**Kick-off: ball valve quick disconnect coupling for rack coolant hoses**

Our data-hall customers want to take a liquid-cooled rack off its manifold without draining the loop. We need a quick disconnect coupling with a ball valve on each side of the joint. One side stays on the manifold and the other on the hose. Crews also join hoses to make longer ones, and want to carry few kinds of spare.

**Volume and cost:** 5,000 complete couplings a year, at a works cost of 150 euros each.

**Flow and pressure:** 28 l/min of PG25 (water with 25% propylene glycol) at no more than 2 m/s. The loop runs at 3.5 to 7 bar, and everything in it is rated at 16 bar. Coolant is at 5 to 65 °C; couplings ship dry at down to -30 °C. Aluminium, zinc and copper alloys may not touch the coolant.

**Connections:** each end takes a male G1 stud end (ISO 228 thread, up to 16 mm long, sealing to ISO 1179).

**Room:** joined, at most 210 mm long. In service everything stays inside an 80 mm circle round the pipe. While a valve is being worked, its handle may reach 60 mm from the pipe's centre. The hose carries one side, so the whole coupling may weigh at most 2.5 kg.

**Use:**
- Connected and parted by hand, without tools, and without twisting the hose.
- At 16 bar a valve handle needs less than 100 N.
- At most 15 ml is spilt at each parting.
- The valve of a loose side must not open when someone pulls its handle with 100 N.
- The coupling must not part while either valve is open, even under a 5 N m twist.
- 2,000 connections without loss of function.

## Design

**What the flow and the pressure ask for**

28 l/min is 467 cm³/s. At 2 m/s that needs 233 mm², a bore of 17.2 mm. DN15 would run at 2.6 m/s. DN20 gives 1.5 m/s. DN25 would be slower still, but scaling a 2 kg coupling by 1.25³ gives 3.9 kg, and the limit is 2.5. So the bore is 20 mm, through seats, ball and shim.

At 16 bar the pressure pushes the two sides apart over at most the face seal's 36.5 mm outside: 1,046 mm² × 1.6 MPa = 1.67 kN. The joint must hold that, yet open by hand.

**One half, made twice**

A plug and socket with a ball-lock sleeve could carry 1.67 kN. But it needs two bodies at 5,000 a year each, and every hose must have the right end. I make both halves identical: one set of tools at 10,000 a year, one spare, and any hose joins any other. This serves the cost aim more than any other choice.

Identical halves need a joint that is its own mate. A screwed collar takes several turns and belongs to one side only. I choose a bayonet. Each half has a lip with two windows and two hooked lugs, each 40° wide. The lugs pass through the other half's windows, and a 90° twist takes the hooks behind the lip until lug meets lug. Four hooks share the thrust at 420 N each. A hook is 2.6 mm thick with about 8.3 mm of full-depth face, so bending at its root is 420 × 1.1 / (8.3 × 2.6² / 6) = 49 MPa. A ramp 1.2 mm deep on each hook draws the faces together.

The lugs sit on a separate ring. In one piece with the body, the hooks would overhang the nose, and I couldn't turn the lip and neck behind them. The ring can also be plated with nickel-PTFE, because bare 304 on 304 would gall well before 2,000 connections. Four M4 x 45 screws hold it from the rear.

**The valve, and how near the face it sits**

What lies between the shut balls is spilt. The mouth is 25 mm across, so each millimetre that both balls move back costs 1 ml. With the ball's centre 28 mm behind the face, a half traps 5.7 ml plus the seal's hollow, so a parting spills about 12 ml.

The ball is 34 mm and floats between two PTFE seats, which touch it on a 21.9 mm circle. At 16 bar the front seat takes 660 mm² × 1.6 MPa + 88 N of spring = 1,145 N along the pipe, and the rear seat 545 N. Dividing by cos 40°, with a friction of 0.08 and a mean arm of 15.1 mm, the drag is 2.7 N m. A trunnion ball would cut this to about 1.7 N m, but needs two bearings and more machining. I don't need the difference, so cost settles it.

The lever must be long enough for 100 N and short enough for the 60 mm limit. Its top is 33.4 mm above the pipe's axis, so it could be nearly 50 mm long. I take 38 mm: 71 N at the tip, or 82 N with the finger centred 5 mm further in.

Between -30 and 65 °C the 10 mm of PTFE in the two seats changes by about 0.1 mm. Seats clamped solid would loosen or bind. A spring of 22 N/mm behind the rear seat loses only 2 N.

**Keeping the twist out of the hose**

The port end has to turn in the body while it holds 1,018 mm² × 1.6 MPa + 88 N = 1.72 kN. A plain shoulder at a friction of 0.15 would drag with 4.8 N m, and the hose would take that. I use 28 balls of 4 mm on a 37 mm circle, each loaded with 1,720 / 28 / sin 50° = 80 N. The race and its O-ring lie around the rear seat and spring. Behind them, they would add nearly 13 mm a half and make the coupling 214 mm long.

**Two locks on one lever hub**

The port's edge reaches the seat at 90° − 40° − 38.8° = 11° of lever travel, so both locks must act before that.

A sprung lock pin has a collar that lies in a notch in the lever's hub and stops a loose half's lever after 6°. The mating lug pushes the pin back by 2.7 mm; 2.0 mm brings its thin waist level with the hub and frees the lever. Pulling the locked lever with 100 N presses the collar outward with 3,800 N mm / 3.1 mm = 1.2 kN, so the housing has 3 mm of wall on that side.

A second pin, the blocker, springs out behind the lug at full twist. To part, the lug must push it in again, and its tail can enter the hub only through a gate that faces it within 3° of shut. A 5 N m twist at 27 mm radius gives 185 N, which the 15° ramp turns into about 425 N on the blocker at a friction of 0.15, or 690 N without friction. On the hub's round rim 690 N presses with about 1,100 MPa, and soft 304 would bed from about 370 MPa. So the lever is of hardened 420, like the pins.

A spring catch under the lever holds it at both ends, so a brushing hose can't move it.

**Making 10,000 halves**

Only stainless steel, PTFE and EPDM touch the coolant, apart from the plating and the seals' silicone grease. EPDM suits glycol and the temperatures.

Cut from 66 mm bar, a body would start as 1.5 kg of 304, most of it turned to chips. I have it investment cast, with all ribs along the pipe so that the wax leaves its die, and machine only the fits. Lug ring and lever are cast too, the lever in 420, which is then hardened and tempered. The catch is metal injection moulded. Ball, stem and adapter are turned from 304 bar; the two pins are turned from 420, hardened and ground. Seats and thrust washer are turned from PTFE, and face seal and bumper are moulded in EPDM. Screws, O-rings, swivel balls, shim and pivot pin are standard bought parts.

**Order of assembly**

The front seat goes in from the rear, then the stem from inside, so that pressure can't blow it out, then the ball onto its tang. The adapter follows with the spring, shim and rear seat. Pushed against the barrel, its shoulder lines up the races; the balls go in through a hole that a plug closes. Next come the lock spring and pin, then the lever with its catch. The lug ring brings the blocker and its spring, and four screws close it. Bumper and face seal go on last.

**Check against the brief**

Two needs below are missed: a lock for the hardest twist, and a bleed. The model that follows has neither yet, and both hold up its release.

- Flow: met, 1.5 m/s against 2.
- 16 bar: to be tested. Hooks and walls have ample margin against a yield of 205 MPa: if play leaves only two hooks bearing, they see 2 × 49 = 98 MPa, and the adapter's thinnest wall, 1.85 mm at the swivel O-ring, sees 1.6 × 29 / (2 × 1.85) = 13 MPa. The swivel race has little. Its 304 is soft, and I estimate a static rating of 105 N a ball against 80 N. I accept that the track beds in, to avoid hardened inserts. A proof test well above 16 bar would mark it. The usual proof at 1.5 times the rating puts 118 N on a ball. At the static rating the dent is about 1/10,000 of the ball's diameter, or 0.4 µm, and it grows with the square of the load: 0.4 × (118 / 105)² = 0.5 µm. A port turned by hand won't feel that, so the 4 mm balls stay, but it must be shown to turn freely after the proof.
- Temperature and 2,000 connections: to be tested.
- Barred metals: met, as the coolant touches no metal but stainless steel and the plating's nickel.
- G1 port: met, 18 mm of thread for a 16 mm stud, and a sealing face 41 mm across.
- Length: met, 188 mm of the 210 allowed.
- Circle in service: met, 72 mm of 80, at the open lever's corner.
- Handle reach: met, 51 mm of 60.
- Mass: about 2.0 kg by estimate, with 2.5 allowed; to be weighed.
- No tools: none is meant to be used, but it isn't shown that a hand can give the 4 to 7 N m that I estimate for untwisting at 16 bar. That has to be measured; if it is too much, the bumper needs raised grips and a key to the lug ring, as only its stretch now keeps it from slipping round. Free hose: the adapter turns full circle; its drag under pressure is to be tested.
- Handle force: 82 N calculated, to which the drag of the stem's O-ring and washer has yet to be added; to be tested, as the friction is assumed. If it exceeds 100 N, the ball needs a trunnion after all.
- Spill: met, about 12 ml against 15.
- Loose side locked at 100 N: to be tested. I estimate 165 MPa in the pin housing, against a yield of 205. A finger can still push the pin in, though the catch must be pressed as well; the customers have yet to be asked whether the pin's tip needs a guard.
- No parting when open: to be tested at 5 N m, and missed for a harder two-handed twist, which could part an open joint under pressure. The hardest twist two hands can give has to be measured. Blocker, lug ramp, stem and hooks must then be sized and tested for it, as the blocker's push loads them all. Even at 5 N m the blocker's rounded tip can dent the mating lug's ramp, which is soft 304, by about 0.04 mm. That is little beside its 1.8 mm stroke, but the test must show that the joint still twists freely afterwards.
- 150 euros: not costed; prices for castings, machining, bought parts and assembly are needed before release. Identical halves, castings, the floating ball and soft races serve it.

One weak spot lies outside the targets. There is no bleed, so coolant trapped between the balls keeps its pressure until the hooks let go. It then splashes the pins, and at 16 bar I estimate 4 to 7 N m to untwist. It can also spray hands and eyes at up to 65 °C, so each half needs a bleed, aimed away from the user, that the twist opens once the lug has passed the blocker and while the hooks still hold. That adds a seal to each half. This need is missed: the bleed's place, what in the twist opens it and where its jet goes have still to be worked out.

design.py (build123d, millimetres) builds the pieces and their assembly, and ends with product, the parts list, where each made piece names the folder of its shop programs. Its other words: bodies: what moves as one, the first standing still; joints: a tree, each at 0 in the pose drawn; after: joints that move first; stops: copies that meet at the end of a range; show: about six seconds of the product at work; stands: false if it is held, hung or bolted down; mounted: what a wall, door or bench holds; comes_out: pulls right out; part_of: the larger machine; yearly: how many are made in a year; spec: the ratings, loads, sizes and flows of such a product; turn: leaves its place by turning; tools: tool points with their payload.

FILE: design.py
"""In a half, x runs back from the mating face, z is up the stem, and angles about the pipe run from +y toward +z.
Turned outlines are lists of (place along the axis, diameter)."""
from math import cos, hypot, radians, sin, tan

from build123d import *


GAP = 36  # between the faces
TWIST, SWING, CATCH_LIFT = 90, 90, 14

# Body
NOSE_D, LIP_D, LIP_X, NECK_D, NECK_X = 46.8, 45.6, 3.2, 41.4, 6.7
FLOOR_X, FLANGE_X, BARREL_X, BOSS_X = 6.5, 14.5, 53, 54.5
COLLAR_D, COLLAR_X, CONE_X, BARREL_D = 54, 19.5, 24, 48
BOSS_D, SCREW_R, SCREW_HOLE, SCREW_ANGLES = 8, 26.5, 4.3, (45, 135, 225, 315)
PAD_Z, PAD_R, PAD_X, PAD_Y = 24.5, 21.5, 51, 16.5
WEB_X, HOUSING_W, HOUSING_Z, HOUSING_X = 5.9, 9, 30.1, 42
POST_Y, POST_W, POST_Z = -11, 5, 28.5
GUIDE_X, GUIDE_Y, GUIDE_Z = 21, -4.5, 30.5  # block that guides the blocker's tail
MOUTH_D, THROAT_D, SEAL_ID, SEAL_OD, SEAL_DEPTH, SEAL_PROUD = 25, 21, 30, 36.5, 2.8, 0.7
UNDERCUT_D, UNDERCUT_X, UNDERCUT_W, SEAL_GRIP, SEAL_LIP_T, SEAL_HEEL_D = 37.7, 2, 1.1, 0.2, 0.7, 34.2
PLAY = 0.1  # off the shaft in the looser running fits

# Valve
BORE, BALL_D, BALL_EDGE_R, BALL_X, CHAMBER_D = 20, 34, 0.4, 28, 36
SEAT_X, SEAT_D, SEAT_L, SEAT_RING_X, SEAT_GROOVE_D, GROOVE_W = 12, 29, 5, 2.5, 26.6, 2
SEAT_ANGLE = 40  # from the pipe's axis to the line on which the ball seals
SLOT_W, SLOT_Z, TANG_Z = 4.2, 13.1, 13.3
STEM_D, STEM_COLLAR_D, STEM_COLLAR_Z, WASHER_Z, ROOF_Z, ROOF_D = 10, 12.5, 17.1, 18.2, 19, 13
STEM_LEAD_D, STEM_LEAD_ANGLE = 10.6, 60  # lead-in for the O-ring
STEM_LEAD_L = (STEM_LEAD_D - STEM_D) / 2 * tan(radians(STEM_LEAD_ANGLE))
WASHER_D, WASHER_BORE, STEM_TAP_DEPTH, STEM_DRILL_DEPTH = 12.7, 10.1, 5.5, 6.7
STEM_RING_Z, STEM_GROOVE_D, STEM_TOP, DRIVE, DRIVE_R = 21.6, 7.6, 30, (6.5, 8.5), 1.7
STEM_DRIVE, DRIVE_Z = [size - 0.06 for size in DRIVE], 24.8

# Adapter; the port is G1 to ISO 228, with the sealing face of ISO 1179-1
LENGTH, ADAPTER_D, FLATS, CORNERS_D, FLATS_X = 94, 40, 41, 44, 68
PORT_D, PORT_CORE, PORT_PITCH, PORT_X = 33.25, 30.3, 2.309, 76
SPIGOT_X, SWIVEL_RING_X, SWIVEL_GROOVE_D, SWIVEL_GROOVE_W = 37.5, 41.5, 32.7, 2.65
RACE_X, RACE_D, RACE_R, RACE_ANGLE, RACE_BALL, RACE_BALLS = 48.5, 37, 2.08, 50, 4, 28
SHOULDER_X = BARREL_X + 0.15  # pushed against the barrel, it lines up the races for loading
PLUG_ANGLE, PLUG_L, PLUG_HEAD_D, RIB_X, RIB_R, RIB_Y, RIB_W = 117, 4, 7, 33, 25, 7, 14  # loading plug, seated in a rib
PLUG_R, PLUG_SEAT_D = (RACE_D + RACE_BALL) / 2 + 0.15 + PLUG_L, PLUG_HEAD_D + 0.5
REAR_SEAT_X = 2 * BALL_X - SEAT_X
SHIM_X, SPRING_X, SPRING_POCKET = REAR_SEAT_X + 1, 60.5, 26.4

# Lug ring and bumper
RING_D, RING_STEP_D, RING_STEP_X, BUMPER_D, BUMPER_X, BUMPER_LIP_D, BUMPER_GRIP = 66, 64.5, 12.5, 70, 1, 62, 1
LUG_FROM, LUG_TO, LUG_ID, LUG_D, LUG_X, HOOK_D = 5, TWIST / 2, 46, 60, -6, 42
HOOK_X = -LIP_X - 0.2  # lip, flange and hook face are each held within 0.05, so any two halves have 0.05 to 0.35 of play
HOOK_RAMP, HOOK_RAMP_L, WINDOW_W, LEAD_IN = 1.2, 7, 6.35, 1
RAMP_ANGLE, RAMP_ID, CREST_ANGLE, CREST = 15, 50, 21, (-0.5, 0.8)  # each lug's tip falls both ways from a short flat
RECESSES, RECESS_ID, RECESS_DEPTH = ((102, 122), (148, 176)), 51, 4
BLIND_TAP, BLIND_DRILL = 6.1, 7.2

# Lever and catch, measured from the stem's axis
HUB_R, ARM_L, ARM_FRONT, ARM_BACK, LEVER_Z, PLATE_Z, TOP_Z = 9, 38, -4.5, 13.5, 25.1, 30.6, 33.4
ARM_STEP, LIP_Z, LIP_T, HEAD_BORE, HEAD_Z = (-8, -11), 26.4, 2, 9, 31.6
CAM_R, CAM_ROOM, BLOCK_L, SLOT_Y = 8.5, 19, 29, -14
NOTCH_X, NOTCH_W, RELOCK, GATE_X, GATE_W = 1.7, 3.2, 6, -7.2, 3.7  # for the lock pin and the blocker
CATCH_W, CATCH_SLOT, PIVOT_Y, PIVOT_Z, PIVOT_D, KNOB_D, KNOB_Y, KNOB_X = 4.6, 5, -26.5, 27.5, 2, 5.4, -5.8, -8
TOOTH_D, TOOTH_Y, TOOTH_Z, CATCH_NOSE = 3.5, 8.8, -4.4, 10.8  # from the pivot
CATCH_R, CATCH_HOLE, TRACK_W, TRACK_Z = 17.5, 4.5, 6.35, 24.1  # the tooth's track and its two holes
CATCH_DEPTH = PAD_Z - PIVOT_Z - TOOTH_Z  # the tooth rests on the floor of its hole
NOSE_TOP = (PLATE_Z - PIVOT_Z - CATCH_NOSE * sin(radians(CATCH_LIFT))) / cos(radians(CATCH_LIFT))  # meets the plate at full lift
CATCH_SPRING_Y, CATCH_SPRING_Z, CATCH_POCKET, PIVOT_EYE = 4.4, (26.5, 32), 3, 2.2
LEVER_POCKET = 3.6  # for the spring's upper end, with room on the pivot's side, where the lifted catch leans it
LEVER_POCKET_Y = PIVOT_Y + CATCH_SPRING_Y - (LEVER_POCKET - CATCH_POCKET) / 2

# Interlocks
PIN_Y, PIN_Z, PIN_D, PIN_WAIST, PIN_STROKE = 9.65, 25.9, 4.5, 2, 2.7
PIN_TIP_X, PIN_WAIST_X, PIN_END_X, PIN_BORE_X = -LUG_X - PIN_STROKE, (19.5, 30.1), 33.6, 41
TIP_D, TIP_R = 3, 1.2  # on both pins: the guide in the ring, the rounded end
PIN_STOP_D, STOP_D, STOP_BORE = 4.1, 4.6, 5  # the collars that stop the lock pin and the blocker, and the bore round the blocker's
BLOCKER_Y, BLOCKER_Z, BLOCKER_STROKE, BLOCKER_STOP_X, BLOCKER_BORE_X = -0.5, 27, 1.8, (9, 10.2), 16.5
BLOCKER_TIP_X, BLOCKER_END_X = -LUG_X - BLOCKER_STROKE, BALL_X - CAM_R - 0.25

# Springs: wire, outer diameter, active coils, free length, fitted length
SPRINGS = {"Seat spring": (2.8, 25.8, 2, 19.5, SPRING_X - SHIM_X),
           "Lock spring": (0.5, 4.2, 5.5, 8.8, PIN_BORE_X - PIN_END_X),
           "Blocker spring": (0.5, 4.6, 4, 7.8, BLOCKER_BORE_X - BLOCKER_STOP_X[1]),
           "Catch spring": (0.4, 2.8, 6, 6.5, CATCH_SPRING_Z[1] - CATCH_SPRING_Z[0])}

NOSE = [(0, LIP_D - 1.2), (0.6, LIP_D), (LIP_X, LIP_D), (LIP_X, NECK_D), (NECK_X, NECK_D),
        (NECK_X, NOSE_D - 0.65), (NECK_X + 0.3, NOSE_D - 0.05), (FLANGE_X, NOSE_D - 0.05)]
MOUTH = [(0, MOUTH_D + 0.8), (0.4, MOUTH_D), (8.5, MOUTH_D), (10.5, THROAT_D)]
CHAMBER = [(SEAT_X, THROAT_D), (SEAT_X, SEAT_D), (16, SEAT_D), (17, SEAT_D + 0.8), (17, CHAMBER_D - 3), (18.5, CHAMBER_D),
           (44.4, CHAMBER_D), (45.8, RACE_D), (BARREL_X - 0.8, RACE_D), (BARREL_X, RACE_D + 0.8)]
SPIGOT = [(SPIGOT_X, CHAMBER_D - 0.9), (SPIGOT_X + 0.8, CHAMBER_D - 0.2), (44.7, CHAMBER_D - 0.2), (46.1, RACE_D - 0.2),
          (SHOULDER_X, RACE_D - 0.2), (SHOULDER_X, ADAPTER_D - 0.6), (SHOULDER_X + 0.3, ADAPTER_D)]
HEXAGON = [(FLATS_X, ADAPTER_D), (FLATS_X + 2, CORNERS_D), (LENGTH - 1, CORNERS_D), (LENGTH, FLATS + 0.4)]
POCKET = [(SPIGOT_X, SEAT_D + 0.8), (SPIGOT_X + 1, SEAT_D), (SHIM_X + 0.3, SEAT_D), (SHIM_X + 0.3, SPRING_POCKET),
          (SPRING_X, SPRING_POCKET), (SPRING_X, THROAT_D)]
RELIEF_W, RELIEF_D = 4, 33.6
PORT = [(63, THROAT_D), (67, PORT_CORE), (PORT_X - RELIEF_W, PORT_CORE), (PORT_X - RELIEF_W, RELIEF_D), (PORT_X, RELIEF_D),
        (PORT_X, PORT_D), (LENGTH - 0.2, PORT_D), (LENGTH, PORT_D + 0.4)]
REGISTER = [(FLANGE_X, NOSE_D + 0.8), (FLANGE_X - 0.4, NOSE_D), (FLOOR_X - 0.8, NOSE_D)]
HOOK_LEAD = [(LUG_X, HOOK_D + 2 * LEAD_IN), (LUG_X + 2 * LEAD_IN, HOOK_D - 2 * LEAD_IN)]
STEM = [(TANG_Z, STEM_COLLAR_D), (WASHER_Z, STEM_COLLAR_D), (WASHER_Z, STEM_D - 0.05), (STEM_TOP, STEM_D - 0.05)]
LOCK_PIN = [(PIN_TIP_X, TIP_D - PLAY), (FLANGE_X, TIP_D - PLAY), (FLANGE_X, PIN_STOP_D), (PIN_WAIST_X[0], PIN_STOP_D), (PIN_WAIST_X[0], PIN_WAIST),
            (PIN_WAIST_X[1], PIN_WAIST), (PIN_WAIST_X[1], PIN_D - PLAY), (PIN_END_X - 0.3, PIN_D - PLAY), (PIN_END_X, PIN_D - 0.7)]
BLOCKER = [(BLOCKER_TIP_X, TIP_D - PLAY), (BLOCKER_STOP_X[0], TIP_D - PLAY), (BLOCKER_STOP_X[0], STOP_D), (BLOCKER_STOP_X[1], STOP_D),
           (BLOCKER_STOP_X[1], TIP_D - PLAY), (BLOCKER_END_X - 0.2, TIP_D - PLAY), (BLOCKER_END_X, TIP_D - 0.5)]
SEAT_CONE = [(x, (BALL_D - 2 * (BALL_X - SEAT_X - x) * cos(radians(SEAT_ANGLE))) / sin(radians(SEAT_ANGLE))) for x in (2, SEAT_L)]
BEAD_X, BEAD_D = UNDERCUT_X - UNDERCUT_W - SEAL_GRIP, UNDERCUT_D - SEAL_GRIP
FACE_SEAL = [(-SEAL_PROUD, SEAL_ID + 0.6), (-SEAL_PROUD, SEAL_ID + 1.8), (0, SEAL_HEEL_D + 0.4), (0, SEAL_OD), (BEAD_X, SEAL_OD), (BEAD_X, BEAD_D),
             (UNDERCUT_X, BEAD_D), (UNDERCUT_X, SEAL_OD), (SEAL_DEPTH, SEAL_OD), (SEAL_DEPTH, SEAL_ID - 2 * SEAL_GRIP),
             (SEAL_DEPTH - SEAL_LIP_T, SEAL_ID - 2 * SEAL_GRIP), (SEAL_DEPTH - 0.9, SEAL_HEEL_D), (0.8, SEAL_HEEL_D), (SEAL_LIP_T - SEAL_PROUD, SEAL_ID + 0.6)]


def polar(r, angle):
    return r * cos(radians(angle)), r * sin(radians(angle))


def across(x):
    return Plane.YZ.offset(x)


def turned(outline, solid=True, plane=Plane.XY):
    """The outline revolved about the plane's x axis; a solid one is closed along that axis."""
    points = [(x, d / 2) for x, d in outline]
    with BuildPart() as piece:
        with BuildSketch(plane):
            Polygon(*points, *([(points[-1][0], 0), (points[0][0], 0)] if solid else []), align=None)
        revolve(axis=Axis(plane.origin, plane.x_dir))
    return piece.part


def ring(x0, x1, inner, outer, plane=Plane.XY):
    return turned([(x0, inner), (x1, inner), (x1, outer), (x0, outer)], False, plane)


def sectors(inner, outer, start, end, corner=0):
    """Two opposite pieces of an annulus."""
    with BuildSketch() as pair:
        Circle(outer / 2)
        Circle(inner / 2, mode=Mode.SUBTRACT)
        Polygon((0, 0), polar(outer, start), polar(outer, end), align=None, mode=Mode.INTERSECT)
        if corner:
            fillet(pair.vertices(), corner)
        add(pair.sketch, rotation=180)
    return pair.sketch


def race_centre(side):
    """(Place, diameter) of the body's groove (1) or the adapter's (-1): off the balls' centres, so that they bear on its flank."""
    out, back = polar(side * (RACE_R - RACE_BALL / 2), RACE_ANGLE)
    return RACE_X - back, RACE_D - 2 * out


def race(side):
    x, d = race_centre(side)
    return Pos(x, 0, 0) * Rot(0, 90, 0) * Torus(d / 2, RACE_R, mode=Mode.PRIVATE)


def window():
    """The middle line of a window in the lip."""
    return Edge.make_circle((NECK_D + WINDOW_W) / 2, start_angle=-LUG_TO, end_angle=-LUG_FROM)


def track():
    return Edge.make_circle(CATCH_R, start_angle=-90, end_angle=SWING - 90)


def body_outside(stock=0):
    """All that lies behind the nose, with stock on the faces that are machined."""
    front = FLANGE_X - stock
    with BuildPart() as body:
        add(turned([(front, COLLAR_D), (COLLAR_X, COLLAR_D), (CONE_X, BARREL_D - 1)]))
        with BuildSketch(across(front)) as barrel:
            Circle(BARREL_D / 2)
            with PolarLocations(SCREW_R - BOSS_D / 2, 4, SCREW_ANGLES[0]):
                SlotCenterToCenter(BOSS_D, BOSS_D)
            fillet([v for v in barrel.vertices() if abs(Vector(v).length - BARREL_D / 2) < 0.01 and abs(v.Y) > 1], 1.5)
        extrude(amount=BARREL_X - front)
        with BuildSketch(across(BARREL_X)):
            with PolarLocations(SCREW_R, 4, SCREW_ANGLES[0]):
                Circle(BOSS_D / 2 - 0.2)
        extrude(amount=BOSS_X + stock - BARREL_X)
        with Locations(Rot(PLUG_ANGLE - 90, 0, 0) * Pos(RIB_X, RIB_Y, RIB_R)):
            Box(BARREL_X - RIB_X, RIB_W, PLUG_L, align=(Align.MIN, Align.MAX, Align.MAX))
        split(bisect_by=Plane.XY.offset(PAD_Z), keep=Keep.BOTTOM)
        with BuildSketch(Plane.XY.offset(PAD_Z)):  # pad, with the quadrant that the catch rides on
            with BuildLine():
                Polyline((BALL_X, -PAD_R), (front, -PAD_R), (front, PAD_Y), (PAD_X, PAD_Y), (PAD_X, 0), (BALL_X + PAD_R, 0))
                CenterArc((BALL_X, 0), PAD_R, -90, 90)
            make_face()
        extrude(amount=6, dir=(0, 0, -1))
        with BuildSketch(across(front)) as housing:  # for the lock pin; its inner side stops the open lever
            with Locations((WEB_X - stock, HOUSING_Z)):
                Rectangle(HOUSING_W + stock, HOUSING_Z - PAD_Z + 1, align=(Align.MIN, Align.MAX))
            fillet(housing.vertices().group_by(Axis.Y)[-1].sort_by(Axis.X)[-1], 3)
        extrude(amount=HOUSING_X - front)
        with BuildSketch(across(front)) as guide:
            with Locations((GUIDE_Y, GUIDE_Z)):
                Rectangle(WEB_X + 1 - GUIDE_Y, GUIDE_Z - PAD_Z + 1, align=(Align.MIN, Align.MAX))
            fillet(guide.vertices().group_by(Axis.Y)[-1].sort_by(Axis.X)[0], 3)
        extrude(amount=GUIDE_X - front)
        with Locations((front, POST_Y, POST_Z)):  # post that stops the shut lever
            Box(BALL_X + ARM_FRONT + stock - front, POST_W, POST_Z - PAD_Z + 1, align=(Align.MIN, Align.MAX, Align.MAX))
        feet = body.edges().filter_by(Axis.X).filter_by_position(Axis.Z, PAD_Z - 0.01, PAD_Z + 0.01)
        fillet([e for e in feet if POST_Y - POST_W - 1 < e.center().Y < GUIDE_Y + 1 or PIN_Y < e.center().Y < PAD_Y - 1], 0.8)
    return body.part


def make_body():
    with BuildPart() as body:
        add(body_outside())
        add(turned(NOSE))
        groove = ring(0, SEAL_DEPTH, SEAL_ID, SEAL_OD) + ring(UNDERCUT_X - UNDERCUT_W, UNDERCUT_X, SEAL_ID, UNDERCUT_D)
        add([turned(MOUTH + CHAMBER), race(1), groove], mode=Mode.SUBTRACT)
        for width, depth, taper in ((WINDOW_W, LIP_X, 0), (WINDOW_W + 2 * LEAD_IN, LEAD_IN, 45)):  # windows that let the mating hooks in
            with BuildSketch(across(0)):
                for angle in (0, 180):
                    SlotArc(window().rotate(Axis.Z, angle), width)
            extrude(amount=depth, taper=taper, mode=Mode.SUBTRACT)
        with BuildSketch(across(FLANGE_X)):
            with PolarLocations(SCREW_R, 4, SCREW_ANGLES[0]):
                Circle(SCREW_HOLE / 2)
        extrude(amount=BOSS_X - FLANGE_X, mode=Mode.SUBTRACT)
        with BuildSketch(across(FLANGE_X)):
            with Locations((PIN_Y, PIN_Z)):
                Circle(PIN_D / 2)
        extrude(amount=PIN_BORE_X - FLANGE_X, mode=Mode.SUBTRACT)
        with Locations(across(FLANGE_X) * Pos(BLOCKER_Y, BLOCKER_Z) * Rot(180, 0, 0)):
            CounterBoreHole(TIP_D / 2, STOP_BORE / 2, BLOCKER_BORE_X - FLANGE_X, GUIDE_X - FLANGE_X)
        stem_hole = [(ROOF_Z - 3, ROOF_D), (ROOF_Z, ROOF_D), (ROOF_Z, STEM_LEAD_D), (ROOF_Z + STEM_LEAD_L, STEM_D),
                     (PAD_Z, STEM_D), (PAD_Z, CAM_ROOM), (TOP_Z, CAM_ROOM)]
        add(Pos(BALL_X, 0, 0) * turned(stem_hole, plane=Plane.ZX), mode=Mode.SUBTRACT)
        with BuildSketch(Plane((BALL_X, 0, TRACK_Z))):
            SlotArc(track(), TRACK_W)
        extrude(amount=PAD_Z - TRACK_Z, mode=Mode.SUBTRACT)
        with Locations((BALL_X, -CATCH_R, PAD_Z), (BALL_X + CATCH_R, 0, PAD_Z)):
            Hole(CATCH_HOLE / 2, CATCH_DEPTH)
        with Locations(Rot(PLUG_ANGLE - 90, 0, 0) * Pos(RACE_X, 0, PLUG_R + 5)):  # M5 loading hole, with a seat for the plug's head
            CounterBoreHole(2.5, PLUG_SEAT_D / 2, 5, PLUG_R + 5 - RACE_D / 2)
    return body.part


def radial(angle):
    """Planes that face outward through both lugs; their y runs from the leading edge toward the trailing one."""
    return [Plane(origin=(0, 0, 0), x_dir=(1, 0, 0), z_dir=(0, *polar(1, a))) for a in (angle, angle + 180)]


def lug_tips():
    """The outer part of the lugs, with the ramps that push in the mating half's lock pin and blocker."""
    with BuildPart() as tips:
        with BuildSketch(across(LUG_X)):
            add(sectors(RAMP_ID, LUG_D, LUG_FROM, LUG_TO))
        extrude(amount=FLOOR_X - LUG_X)
        for start, run in zip(CREST, (-LUG_D / 4, LUG_D / 4)):
            with BuildSketch(*radial(CREST_ANGLE)):
                Polygon((LUG_X, start), (LUG_X + abs(run) * tan(radians(RAMP_ANGLE)), start + run), (LUG_X, start + run), align=None)
            extrude(amount=LUG_D / 2 + 1, mode=Mode.SUBTRACT)
    return tips.part


def lug_ring_blank(stock=0):
    with BuildPart() as lugs:
        with BuildSketch(across(LUG_X)):
            add(sectors(HOOK_D - 2 * stock, LUG_ID + 1, LUG_FROM, LUG_TO))
        extrude(amount=HOOK_X + stock - LUG_X)
        with BuildSketch(*radial(LUG_TO)):  # ramps that draw the faces together
            Polygon((HOOK_X - HOOK_RAMP, 0), (HOOK_X + HOOK_RAMP, 0), (HOOK_X + HOOK_RAMP, 2 * HOOK_RAMP_L), align=None)
        extrude(amount=LUG_D / 2, mode=Mode.SUBTRACT)
        add(turned(HOOK_LEAD), mode=Mode.SUBTRACT)
        with BuildSketch(across(LUG_X)):
            add(sectors(LUG_ID, RAMP_ID, LUG_FROM, LUG_TO))
        extrude(amount=FLOOR_X - LUG_X)
        add(lug_tips())
        add(turned([(FLOOR_X, LUG_ID), (FLOOR_X, RING_D), (RING_STEP_X, RING_D), (RING_STEP_X, RING_STEP_D),
                    (FLANGE_X + stock, RING_STEP_D), (FLANGE_X + stock, LUG_ID)], False))
        fillet([e for e in lugs.edges().filter_by_position(Axis.X, FLOOR_X - 0.01, FLOOR_X + 0.01)
                if LUG_ID / 2 + 1 < hypot((e @ 0.5).Y, (e @ 0.5).Z) < LUG_D / 2 + 1], 0.5)  # roots of the lugs
        with BuildSketch(across(FLOOR_X)):
            for start, end in RECESSES:
                add(sectors(RECESS_ID, BUMPER_LIP_D, start, end, 1.2))
        extrude(amount=RECESS_DEPTH, mode=Mode.SUBTRACT)
        fillet(lugs.edges(Select.LAST).group_by(Axis.X)[-1], 0.8)
    return lugs.part

def make_lug_ring():
    with BuildPart() as lugs:
        add(lug_ring_blank())
        add(turned(REGISTER), mode=Mode.SUBTRACT)
        with Locations(across(FLANGE_X)):
            with Locations([polar(SCREW_R, a) for a in SCREW_ANGLES[0::2]]):  # M4, blind beside the lugs
                CounterBoreHole(3.3 / 2, 2, BLIND_TAP, BLIND_DRILL)
            with Locations([polar(SCREW_R, a) for a in SCREW_ANGLES[1::2]]):  # M4
                Hole(2)
            with Locations((PIN_Y, PIN_Z)):
                Hole(TIP_D / 2)
            with Locations((BLOCKER_Y, BLOCKER_Z)):
                CounterBoreHole(TIP_D / 2, STOP_BORE / 2, FLANGE_X - BLOCKER_STOP_X[0])
    return lugs.part

def make_bumper():
    """Moulded under the ring's size, so that it is stretched on and grips."""
    rim, step = RING_D - BUMPER_GRIP, RING_STEP_D - BUMPER_GRIP
    with BuildPart() as bumper:
        add(turned([(BUMPER_X, BUMPER_LIP_D), (BUMPER_X, BUMPER_D), (FLANGE_X, BUMPER_D), (FLANGE_X, step), (RING_STEP_X, step),
                    (RING_STEP_X, rim), (FLOOR_X, rim), (FLOOR_X, BUMPER_LIP_D)], False))
        fillet([e for e in bumper.edges().filter_by(GeomType.CIRCLE) if e.radius > BUMPER_D / 2 - 0.1], 1)
    return bumper.part


def make_face_seal():
    """A C that opens toward the bore, so that pressure loads its lip."""
    with BuildPart() as seal:
        add(turned(FACE_SEAL, False))
        fillet([e for e in seal.edges().filter_by(GeomType.CIRCLE) if abs(2 * e.radius - SEAL_HEEL_D) < 0.01], 0.5)
    return seal.part


def make_valve_ball():
    """Shut, its slot lies along the pipe, so that it floats onto the front seat."""
    with BuildPart() as ball:
        Sphere(BALL_D / 2, rotation=(90, 0, 0))
        Cylinder(BORE / 2, BALL_D, rotation=(90, 0, 0), mode=Mode.SUBTRACT)
        fillet([e for e in ball.edges() if e.is_closed], BALL_EDGE_R)
        with Locations((0, 0, SLOT_Z)):
            Box(BALL_D, SLOT_W, BALL_D, align=(Align.CENTER, Align.CENTER, Align.MIN), mode=Mode.SUBTRACT)
    return ball.part


def make_seat():
    """Its cone meets the ball on a line, which widens as the pressure rises."""
    with BuildPart() as seat:
        add(ring(0, SEAT_L, BORE, SEAT_D - PLAY))
        add(ring(SEAT_RING_X - GROOVE_W / 2, SEAT_RING_X + GROOVE_W / 2, SEAT_GROOVE_D, SEAT_D), mode=Mode.SUBTRACT)
        add(turned(SEAT_CONE), mode=Mode.SUBTRACT)
    return seat.part


def make_adapter():
    with BuildPart() as adapter:
        add(turned(SPIGOT + HEXAGON))
        groove = ring(SWIVEL_RING_X - SWIVEL_GROOVE_W / 2, SWIVEL_RING_X + SWIVEL_GROOVE_W / 2, SWIVEL_GROOVE_D, CHAMBER_D)
        add([turned(POCKET + PORT), race(-1), groove], mode=Mode.SUBTRACT)
        with BuildSketch(across(FLATS_X)):
            Circle(CORNERS_D)
            RegularPolygon(FLATS / 2, 6, major_radius=False, mode=Mode.SUBTRACT)
        extrude(amount=LENGTH - FLATS_X, mode=Mode.SUBTRACT)
    return adapter.part


def make_stem():
    with BuildPart() as stem:
        add(turned(STEM, plane=Plane.ZX))
        add(ring(STEM_RING_Z - GROOVE_W / 2, STEM_RING_Z + GROOVE_W / 2, STEM_GROOVE_D, STEM_D, Plane.ZX), mode=Mode.SUBTRACT)
        with BuildSketch(Plane.XY.offset(TANG_Z)):
            Circle(STEM_COLLAR_D)
            Rectangle(2 * STEM_COLLAR_D, SLOT_W - PLAY, mode=Mode.SUBTRACT)
        extrude(amount=STEM_COLLAR_Z - TANG_Z, mode=Mode.SUBTRACT)
        with BuildSketch(Plane.XY.offset(DRIVE_Z)):
            Circle(STEM_D)
            RectangleRounded(*STEM_DRIVE, DRIVE_R, mode=Mode.SUBTRACT)
        extrude(amount=TOP_Z - LEVER_Z, mode=Mode.SUBTRACT)
        with Locations((0, 0, STEM_TOP)):  # M4
            CounterBoreHole(3.3 / 2, 2, STEM_TAP_DEPTH, STEM_DRILL_DEPTH)
    return stem.part


def make_thrust_washer():
    return ring(0, ROOF_Z - WASHER_Z, WASHER_BORE, WASHER_D, Plane.ZX)


def lever_cam():
    """Outline under the lever's plate: a gate for the blocker's tail, a notch for the lock pin, and the block that holds the catch.
    Fully open, the notch stops short of the tail, which bears on the full rim."""
    with BuildSketch() as cam:
        Circle(CAM_R)
        Polygon((ARM_FRONT, 0), (ARM_FRONT, -BLOCK_L), (WEB_X, -BLOCK_L), (WEB_X, 0), align=None)
        fillet([v for v in cam.vertices() if -CAM_R < v.Y < -1], 2)
        with Locations((GATE_X - CAM_R / 2, BLOCKER_Y)):  # lets the tail in only within 3 degrees of shut
            SlotCenterToCenter(CAM_R, GATE_W, mode=Mode.SUBTRACT)
        with Locations(Rot(0, 0, -RELOCK) * Pos(NOTCH_X + CAM_R / 2, PIN_Y - (PIN_D - PLAY - NOTCH_W) / 2)):  # meets the collar flat on
            SlotCenterToCenter(CAM_R, NOTCH_W, mode=Mode.SUBTRACT)
    return cam.sketch


def lever_blank(under):
    """The plate with its lip, on the given block."""
    with BuildPart() as lever:
        with BuildSketch(Plane.XY.offset(PLATE_Z)) as plate:
            Circle(HUB_R)
            Polygon((ARM_FRONT, 0), (ARM_FRONT, -ARM_L), (ARM_BACK, -ARM_L), (ARM_BACK, ARM_STEP[1]), (HUB_R, ARM_STEP[0]), (HUB_R, 0), align=None)
            fillet([v for v in plate.vertices() if -ARM_L + 1 < v.Y < -1], 2)
        extrude(amount=TOP_Z - PLATE_Z)
        chamfer(lever.edges().group_by(Axis.Z)[-1], 0.4)
        with Locations((ARM_FRONT, -ARM_L, LIP_Z)):
            Box(ARM_BACK - ARM_FRONT, LIP_T, PLATE_Z - LIP_Z, align=Align.MIN)
        add(under)
        with Locations((0, SLOT_Y, PLATE_Z)):
            Box(CATCH_SLOT, BLOCK_L + SLOT_Y + 1, PLATE_Z, align=(Align.CENTER, Align.MAX, Align.MAX), mode=Mode.SUBTRACT)
        roof = lever.edges().filter_by(Axis.Y).filter_by_position(Axis.Z, PLATE_Z - 0.01, PLATE_Z + 0.01)
        fillet(roof.filter_by_position(Axis.X, -CATCH_SLOT / 2 - 0.01, CATCH_SLOT / 2 + 0.01), 0.5)
    return lever.part


def make_lever():
    with BuildPart() as lever:
        add(lever_blank(extrude(Pos(0, 0, LEVER_Z) * lever_cam(), PLATE_Z - LEVER_Z, (0, 0, 1), mode=Mode.PRIVATE)))
        with BuildSketch(Plane.XY.offset(LEVER_Z)):
            RectangleRounded(*DRIVE, DRIVE_R)
        extrude(amount=STEM_TOP - LEVER_Z, mode=Mode.SUBTRACT)
        with Locations((0, 0, TOP_Z)):
            CounterBoreHole(SCREW_HOLE / 2, HEAD_BORE / 2, TOP_Z - HEAD_Z)
        with Locations((0, LEVER_POCKET_Y, PLATE_Z)):
            Hole(LEVER_POCKET / 2, CATCH_SPRING_Z[1] - PLATE_Z)
        with Locations(across(0) * Pos(PIVOT_Y, PIVOT_Z)):
            Hole(PIVOT_D / 2, HUB_R)
    return lever.part


def catch_blank():
    """A rocker about its origin: the knob at one end lifts the tooth at the other."""
    half = CATCH_W / 2
    with BuildPart() as catch:
        with BuildSketch(across(0)):
            Polygon((KNOB_Y, -half), (CATCH_NOSE, -half), (CATCH_NOSE, NOSE_TOP), (0, half), (KNOB_Y, half), align=None)
        extrude(amount=half, both=True)
        fillet([e for e in catch.edges() if abs(e.center().X) > 1 and e.center().Z > 1], 0.5)
        add(Pos(0, KNOB_Y, 0) * turned([(KNOB_X, KNOB_D - 1.2), (KNOB_X + 0.6, KNOB_D), (half, KNOB_D)]))
        with Locations((0, TOOTH_Y, TOOTH_Z)):
            Cylinder(TOOTH_D / 2, -TOOTH_Z, align=(Align.CENTER, Align.CENTER, Align.MIN))
    return catch.part


def make_catch():
    with BuildPart() as catch:
        add(catch_blank())
        with Locations(across(0)):
            Hole(PIVOT_EYE / 2, CATCH_W)
        with Locations((0, CATCH_SPRING_Y, CATCH_SPRING_Z[0] - PIVOT_Z)):
            Cylinder(CATCH_POCKET / 2, 5, align=(Align.CENTER, Align.CENTER, Align.MIN), mode=Mode.SUBTRACT)
    return catch.part


def plunger(outline):
    with BuildPart() as pin:
        add(turned(outline))
        fillet(pin.edges().sort_by(Axis.X)[0], TIP_R)
    return pin.part


def make_lock_pin():
    """Its rear collar locks the lever until a mating lug pushes the waist level with the hub."""
    return plunger(LOCK_PIN)


def make_blocker():
    """It springs out behind the mating lug at full twist. The lug can push it in again only while the shut lever's gate faces its tail."""
    return plunger(BLOCKER)


def make_spring(name):
    wire, outer, _, _, fitted = SPRINGS[name]
    return ring(0, fitted, outer - 2 * wire, outer, Plane.ZX)


def make_screw(outline, key, depth):
    with BuildPart() as screw:
        add(turned(outline, plane=Plane.ZX))
        with BuildSketch(Plane.XY.offset(outline[-1][0])):
            RegularPolygon(key / 2, 6, major_radius=False)
        extrude(amount=-depth, mode=Mode.SUBTRACT)
    return screw.part


def make_o_ring(bore, cord):
    return Torus((bore + cord) / 2, cord / 2)


def make_pivot_pin():
    return turned([(0, 1.2), (0, 1.85), (0.7, 2.08), (9.3, 2.08), (10, 1.85), (10, 1.2)], False, Plane.ZX)


AXIS_Z = BUMPER_D / 2
PIVOT_X = ARM_FRONT + 0.2
RACE_ANGLES = [PLUG_ANGLE + 360 / RACE_BALLS * k for k in range(RACE_BALLS)]

if __name__ == "__main__":
    halves = [Location((-GAP / 2, 0, AXIS_Z), (0, 0, 180)), Location((GAP / 2, 0, AXIS_Z))]
    stem = Pos(BALL_X, 0, 0)
    back = Rot(0, 90, 0)
    seats = [Pos(SEAT_X, 0, 0), Pos(REAR_SEAT_X, 0, 0) * Rot(0, 0, 180)]

    def both(piece, *places):
        return [half * place * piece for half in halves for place in places or [Pos()]]

    assembly = Compound(children=[
        *both(make_body()),  # Body
        *both(make_lug_ring()),  # Lug ring
        *both(make_screw([(-45, 3.1), (-44.5, 4), (0, 4), (0, 7), (3.6, 7), (4, 6.3)], 3, 2.2), *[Pos(BOSS_X, *polar(SCREW_R, a)) * back for a in SCREW_ANGLES]),  # Ring screw
        *both(make_bumper()),  # Bumper
        *both(make_face_seal()),  # Face seal
        *both(make_valve_ball(), stem),  # Valve ball
        *both(make_seat(), *seats),  # Seat
        *both(make_o_ring(26, 1.5), *[s * Pos(SEAT_RING_X, 0, 0) * back for s in seats]),  # Seat O-ring
        *both(ring(REAR_SEAT_X, SHIM_X, 20, 28)),  # Seat shim
        *both(make_spring("Seat spring"), Pos(SHIM_X, 0, 0) * back),  # Seat spring
        *both(make_adapter()),  # Adapter
        *both(make_o_ring(32, 2), Pos(SWIVEL_RING_X, 0, 0) * back),  # Swivel O-ring
        *both(Sphere(RACE_BALL / 2), *[Pos(RACE_X, *polar(RACE_D / 2, a)) for a in RACE_ANGLES]),  # Swivel ball
        *both(make_screw([(-PLUG_L, 3.9), (0.5 - PLUG_L, 5), (0, 5), (0, PLUG_HEAD_D), (1.1, PLUG_HEAD_D), (1.5, PLUG_HEAD_D - 0.8)], 3, 2), Rot(PLUG_ANGLE - 90, 0, 0) * Pos(RACE_X, 0, PLUG_R)),  # Loading plug
        *both(make_stem(), stem),  # Stem
        *both(make_thrust_washer(), stem * Pos(0, 0, WASHER_Z)),  # Thrust washer
        *both(make_o_ring(7.5, 1.5), stem * Pos(0, 0, STEM_RING_Z)),  # Stem O-ring
        *both(make_lever(), stem),  # Lever
        *both(make_screw([(-6, 3.1), (-5.5, 4), (0, 4), (0, 7.6), (0.35, 7.6), (0.9, 6.9), (1.7, 5.1), (2.2, 3.1)], 2.5, 1.3), stem * Pos(0, 0, HEAD_Z)),  # Lever screw
        *both(make_catch(), stem * Pos(0, PIVOT_Y, PIVOT_Z)),  # Catch
        *both(make_pivot_pin(), stem * Pos(PIVOT_X, PIVOT_Y, PIVOT_Z) * back),  # Pivot pin
        *both(make_spring("Catch spring"), stem * Pos(0, PIVOT_Y + CATCH_SPRING_Y, CATCH_SPRING_Z[0])),  # Catch spring
        *both(make_lock_pin(), Pos(0, PIN_Y, PIN_Z)),  # Lock pin
        *both(make_spring("Lock spring"), Pos(PIN_END_X, PIN_Y, PIN_Z) * back),  # Lock spring
        *both(make_blocker(), Pos(0, BLOCKER_Y, BLOCKER_Z)),  # Blocker
        *both(make_spring("Blocker spring"), Pos(BLOCKER_STOP_X[1], BLOCKER_Y, BLOCKER_Z) * back),  # Blocker spring
    ])


def made(material, finish, *names):
    return {name: {"folder": name.lower().replace(" ", "_"), "material": material, "finish": finish} for name in names}


def bought(name, material="stainless steel 304", finish="stainless steel"):
    return {"bought": name, "material": material, "finish": finish}


def half(n):
    """Bodies, joints and order of assembly of half 1 (toward -x) or half 2."""
    side = 2 * n - 3
    way = lambda x, y=0, z=0: [side * x, side * y, z]
    at = lambda x, y=0, z=0: way(GAP / 2 + x, y, AXIS_Z + z)
    one = lambda *names: [f"{name}-{n}" for name in names]
    some = lambda name, count: [f"{name}-{(n - 1) * count + k + 1}" for k in range(count)]
    put = lambda copies, move, travel: {"put": copies, "from": move, "travel": travel}
    shell, valve, catch, port, lock, blocker = (f"{word} {n}" for word in ("half", "valve", "catch", "swivel", "lock pin", "blocker"))
    seats, seat_rings, balls, screws = some("Seat", 2), some("Seat O-ring", 2), some("Swivel ball", RACE_BALLS), some("Ring screw", 4)
    rear, front, up, outward = way(1), way(-1), [0, 0, 1], way(0, *polar(1, PLUG_ANGLE))
    spring = lambda name, a, b: {"copy": f"{name}-{n}", "from": a, "to": b}
    catch_spring = [at(BALL_X, PIVOT_Y + CATCH_SPRING_Y, z) for z in CATCH_SPRING_Z]
    return {
        # the swivel balls roll in their race, and the valve ball floats along the pipe on its tang
        "bodies": {shell: one("Body", "Lug ring", "Bumper", "Face seal", "Loading plug", "Lock spring", "Blocker spring") + screws + balls + [seats[0], seat_rings[0]],
                   port: one("Adapter", "Swivel O-ring", "Seat spring", "Seat shim") + [seats[1], seat_rings[1]],
                   valve: one("Valve ball", "Stem", "Thrust washer", "Stem O-ring", "Lever", "Lever screw", "Pivot pin", "Catch spring"),
                   catch: one("Catch"), lock: one("Lock pin"), blocker: one("Blocker")},
        "joins": [one("Pivot pin", "Lever") + ["press"], one("Face seal", "Body") + ["snap"], one("Bumper", "Lug ring") + ["snap"]],
        "joints": [
            {"name": port, "type": "hinge", "on": shell, "moves": port, "at": at(RACE_X), "axis": rear},
            {"name": valve, "type": "hinge", "on": shell, "moves": valve, "at": at(BALL_X), "axis": up, "range": [0, SWING],
             "after": {**COUPLED, catch: CATCH_LIFT}, "holds_by": one("Catch", "Body")},
            {"name": catch, "type": "hinge", "on": valve, "moves": catch, "at": at(BALL_X, PIVOT_Y, PIVOT_Z), "axis": rear, "range": [0, CATCH_LIFT]},
            {"name": lock, "type": "slide", "on": shell, "moves": lock, "at": at(FLANGE_X, PIN_Y, PIN_Z), "axis": rear, "range": [0, PIN_STROKE]},
            {"name": blocker, "type": "slide", "on": shell, "moves": blocker, "at": at(FLOOR_X, BLOCKER_Y, BLOCKER_Z), "axis": rear, "range": [0, BLOCKER_STROKE]}],
        "stops": [{"joint": valve, "at": 0, "between": one("Lever", "Body")}, {"joint": valve, "at": SWING, "between": one("Lever", "Body")},
                  {"joint": catch, "at": 0, "between": one("Catch", "Body")}, {"joint": catch, "at": CATCH_LIFT, "between": one("Catch", "Lever")},
                  {"joint": lock, "at": 0, "between": one("Lock pin", "Lug ring")}, {"joint": blocker, "at": 0, "between": one("Blocker", "Lug ring")}],
        "followers": [{"joint": lock, "between": [f"Lock pin-{n}", f"Lug ring-{3 - n}"], "toward": -1},
                      {"joint": blocker, "between": [f"Blocker-{n}", f"Lug ring-{3 - n}"], "toward": -1}],
        "springs": [spring("Lock spring", [lock, at(PIN_END_X, PIN_Y, PIN_Z)], [shell, at(PIN_BORE_X, PIN_Y, PIN_Z)]),
                    spring("Blocker spring", [blocker, at(BLOCKER_STOP_X[1], BLOCKER_Y, BLOCKER_Z)], [shell, at(BLOCKER_BORE_X, BLOCKER_Y, BLOCKER_Z)]),
                    spring("Catch spring", [valve, catch_spring[1]], [catch, catch_spring[0]])],
        "order": [
            {"group": f"coupling {n}", "steps": [
                {"put": one("Body")},
                {"group": f"front seat {n}", "steps": [{"put": seats[:1]}, put(seat_rings[:1], front, 6)]}, put([f"@front seat {n}"], rear, 50),
                {"group": f"stem {n}", "steps": [{"put": one("Stem")}, put(one("Thrust washer"), up, 15), put(one("Stem O-ring"), up, 12)]},
                {"put": [f"@stem {n}"], "path": [[0, 0, -(STEM_TOP + TANG_Z) / 2], way(40)]},
                put(one("Valve ball"), rear, 50),
                {"group": f"adapter {n}", "steps": [
                    {"put": one("Adapter")}, put(one("Swivel O-ring"), front, 8), put(one("Seat spring"), front, 22), put(one("Seat shim"), front, 10),
                    {"group": f"rear seat {n}", "steps": [{"put": seats[1:]}, put(seat_rings[1:], rear, 6)]}, put([f"@rear seat {n}"], front, 10)]},
                put([f"@adapter {n}"], rear, 25),
                *[{**put([ball], outward, 15), "turn": {"at": at(RACE_X), "axis": rear, "angle": PLUG_ANGLE - a}} for ball, a in zip(balls[:0:-1], RACE_ANGLES[:0:-1])],
                put(balls[:1], outward, 15), put(one("Loading plug"), outward, 15),
                {"group": f"lever {n}", "steps": [{"put": one("Lever")}, put(one("Catch spring"), [0, 0, -1], 10), put(one("Catch"), [0, 0, -1], 12),
                                                   put(one("Pivot pin"), front, 15)]},
                put(one("Lock spring"), front, 45), put(one("Lock pin"), front, 40), put([f"@lever {n}"], up, 12), put(one("Lever screw"), up, 12),
                {"group": f"ring {n}", "steps": [{"put": one("Lug ring")}, put(one("Blocker"), rear, 12), put(one("Blocker spring"), rear, 12)]},
                put([f"@ring {n}"], front, 30), put(screws, rear, 50), put(one("Bumper"), front, 22), put(one("Face seal"), front, 12)]},
            put([f"@coupling {n}"], rear, 30)]}


COUPLED = {"bayonet.slide": -GAP, "bayonet.turn": TWIST}
OPEN = {**COUPLED, "valve 1": SWING, "valve 2": SWING}
LIFTED = {"catch 1": CATCH_LIFT, "catch 2": CATCH_LIFT}
far, near = half(1), half(2)
product = {
    "name": "Ball valve quick disconnect coupling DN20", "yearly": 5000,

    "pieces": {  # lug ring and stem are plated with nickel-PTFE against galling
        **made("stainless steel 304", "polished stainless steel", "Body", "Lug ring", "Valve ball", "Adapter", "Catch"),
        **made("stainless steel 420", "polished stainless steel", "Lever"),  # hardened, because the blocker bears on its hub
        **made("stainless steel 304", "stainless steel", "Stem", *SPRINGS),
        **made("stainless steel 420", "stainless steel", "Lock pin", "Blocker"),  # hardened and ground; outside the loop, and only splashed
        **made("PTFE", "white plastic", "Seat", "Thrust washer"),
        **made("rubber EPDM", "black rubber", "Bumper"), **made("rubber EPDM", "#263678 rubber", "Face seal"),  # 70 Shore A
        "Ring screw": bought("ISO4762 M4x45"), "Lever screw": bought("ISO7380 M4x6"),  # all screws have a locking patch
        "Loading plug": {**bought("ultra-low small-head socket screw M5 x 4"), "threads": [{"male": True, "d": 5, "pitch": 0.8, "from": [0, 0, 0], "to": [0, 0, -PLUG_L]}]},
        # the swivel balls, the O-rings and the face seal go in with silicone grease
        "Pivot pin": bought("coiled spring pin ISO 8750 2 x 10"), "Swivel ball": bought("BALL 4"), "Seat shim": bought("shim ring DIN 988 20 x 28 x 1"),
        **{name: bought(f"ORING {size}", "rubber EPDM", "black rubber") for name, size in (("Seat O-ring", "26x1.5"), ("Swivel O-ring", "32x2"), ("Stem O-ring", "7.5x1.5"))}},
    "bodies": {**far["bodies"], **near["bodies"]},
    **{key: far[key] + near[key] for key in ("joins", "followers", "springs", "order")},
    # half 1 can swivel on its adapter too, so the other hand holds it still for the twist
    # while either valve is open, its blocker stops the bayonet from twisting back
    "joints": [{"name": "bayonet", "type": "turn-slide", "on": "half 1", "moves": "half 2", "at": [0, 0, AXIS_Z], "axis": [1, 0, 0],
                "range": {"slide": [-GAP, 0], "turn": [0, TWIST]}, "after": {"bayonet.slide": -GAP}, "comes_out": True}, *far["joints"], *near["joints"]],

    "stops": [{"joint": "bayonet.slide", "at": -GAP, "between": ["Body-1", "Body-2"]},
              {"joint": "bayonet.turn", "at": TWIST, "between": ["Lug ring-1", "Lug ring-2"]}, *far["stops"], *near["stops"]],
    "show": [{"move": {"bayonet.slide": -GAP}, "seconds": 1.5}, {"move": {"bayonet.turn": TWIST}, "seconds": 1.5}, {"move": LIFTED, "seconds": 0.5},
             {"move": {"valve 1": SWING, "valve 2": SWING}, "seconds": 2}, {"move": {"catch 1": 0, "catch 2": 0}, "seconds": 0.5}],
    "stands": False, "mounted": ["Adapter-1", "Adapter-2"], "part_of": "rack coolant loop",  # one is on the manifold; only its hose carries the other
    "spec": {
        "size": [2 * LENGTH + GAP, 2 * ARM_L, BUMPER_D], "grams": 2000, "mates": [["Adapter-1", "G1"], ["Adapter-2", "G1"]],
        "swap": {"pull": [1, 0, 0], "grip": "Body-2", "release": "bayonet", "tools": False},  # both levers are shut first
        "loop": {"of": "PG25", "lpm": 28, "bar": 16},  # rated pressure
        "flows": [{"of": "PG25", "bar": 16, "in": [3 - GAP / 2 - LENGTH, 0, AXIS_Z], "out": [LENGTH - GAP / 2 - 3, 0, AXIS_Z],  # when coupled
                   "open": OPEN, "shut": {**COUPLED, "valve 1": 0, "valve 2": 0}, "bore": BORE}],
        "work": [{"drive": "bayonet.turn", "by": "hand", "out": "lock pin 1", "travel": PIN_STROKE},
                 {"drive": "valve 1", "by": "hand", "out": "valve 1", "travel": SWING, "newtons": 3000}],  # the seats' drag on the ball at 16 bar
        "loads": [{"in": "Body-1", "bar": 16}, {"in": "Adapter-1", "bar": 16}, {"joint": "valve 1", "newtons": 100}, {"joint": "bayonet.turn", "newton_metres": 5}]},
}
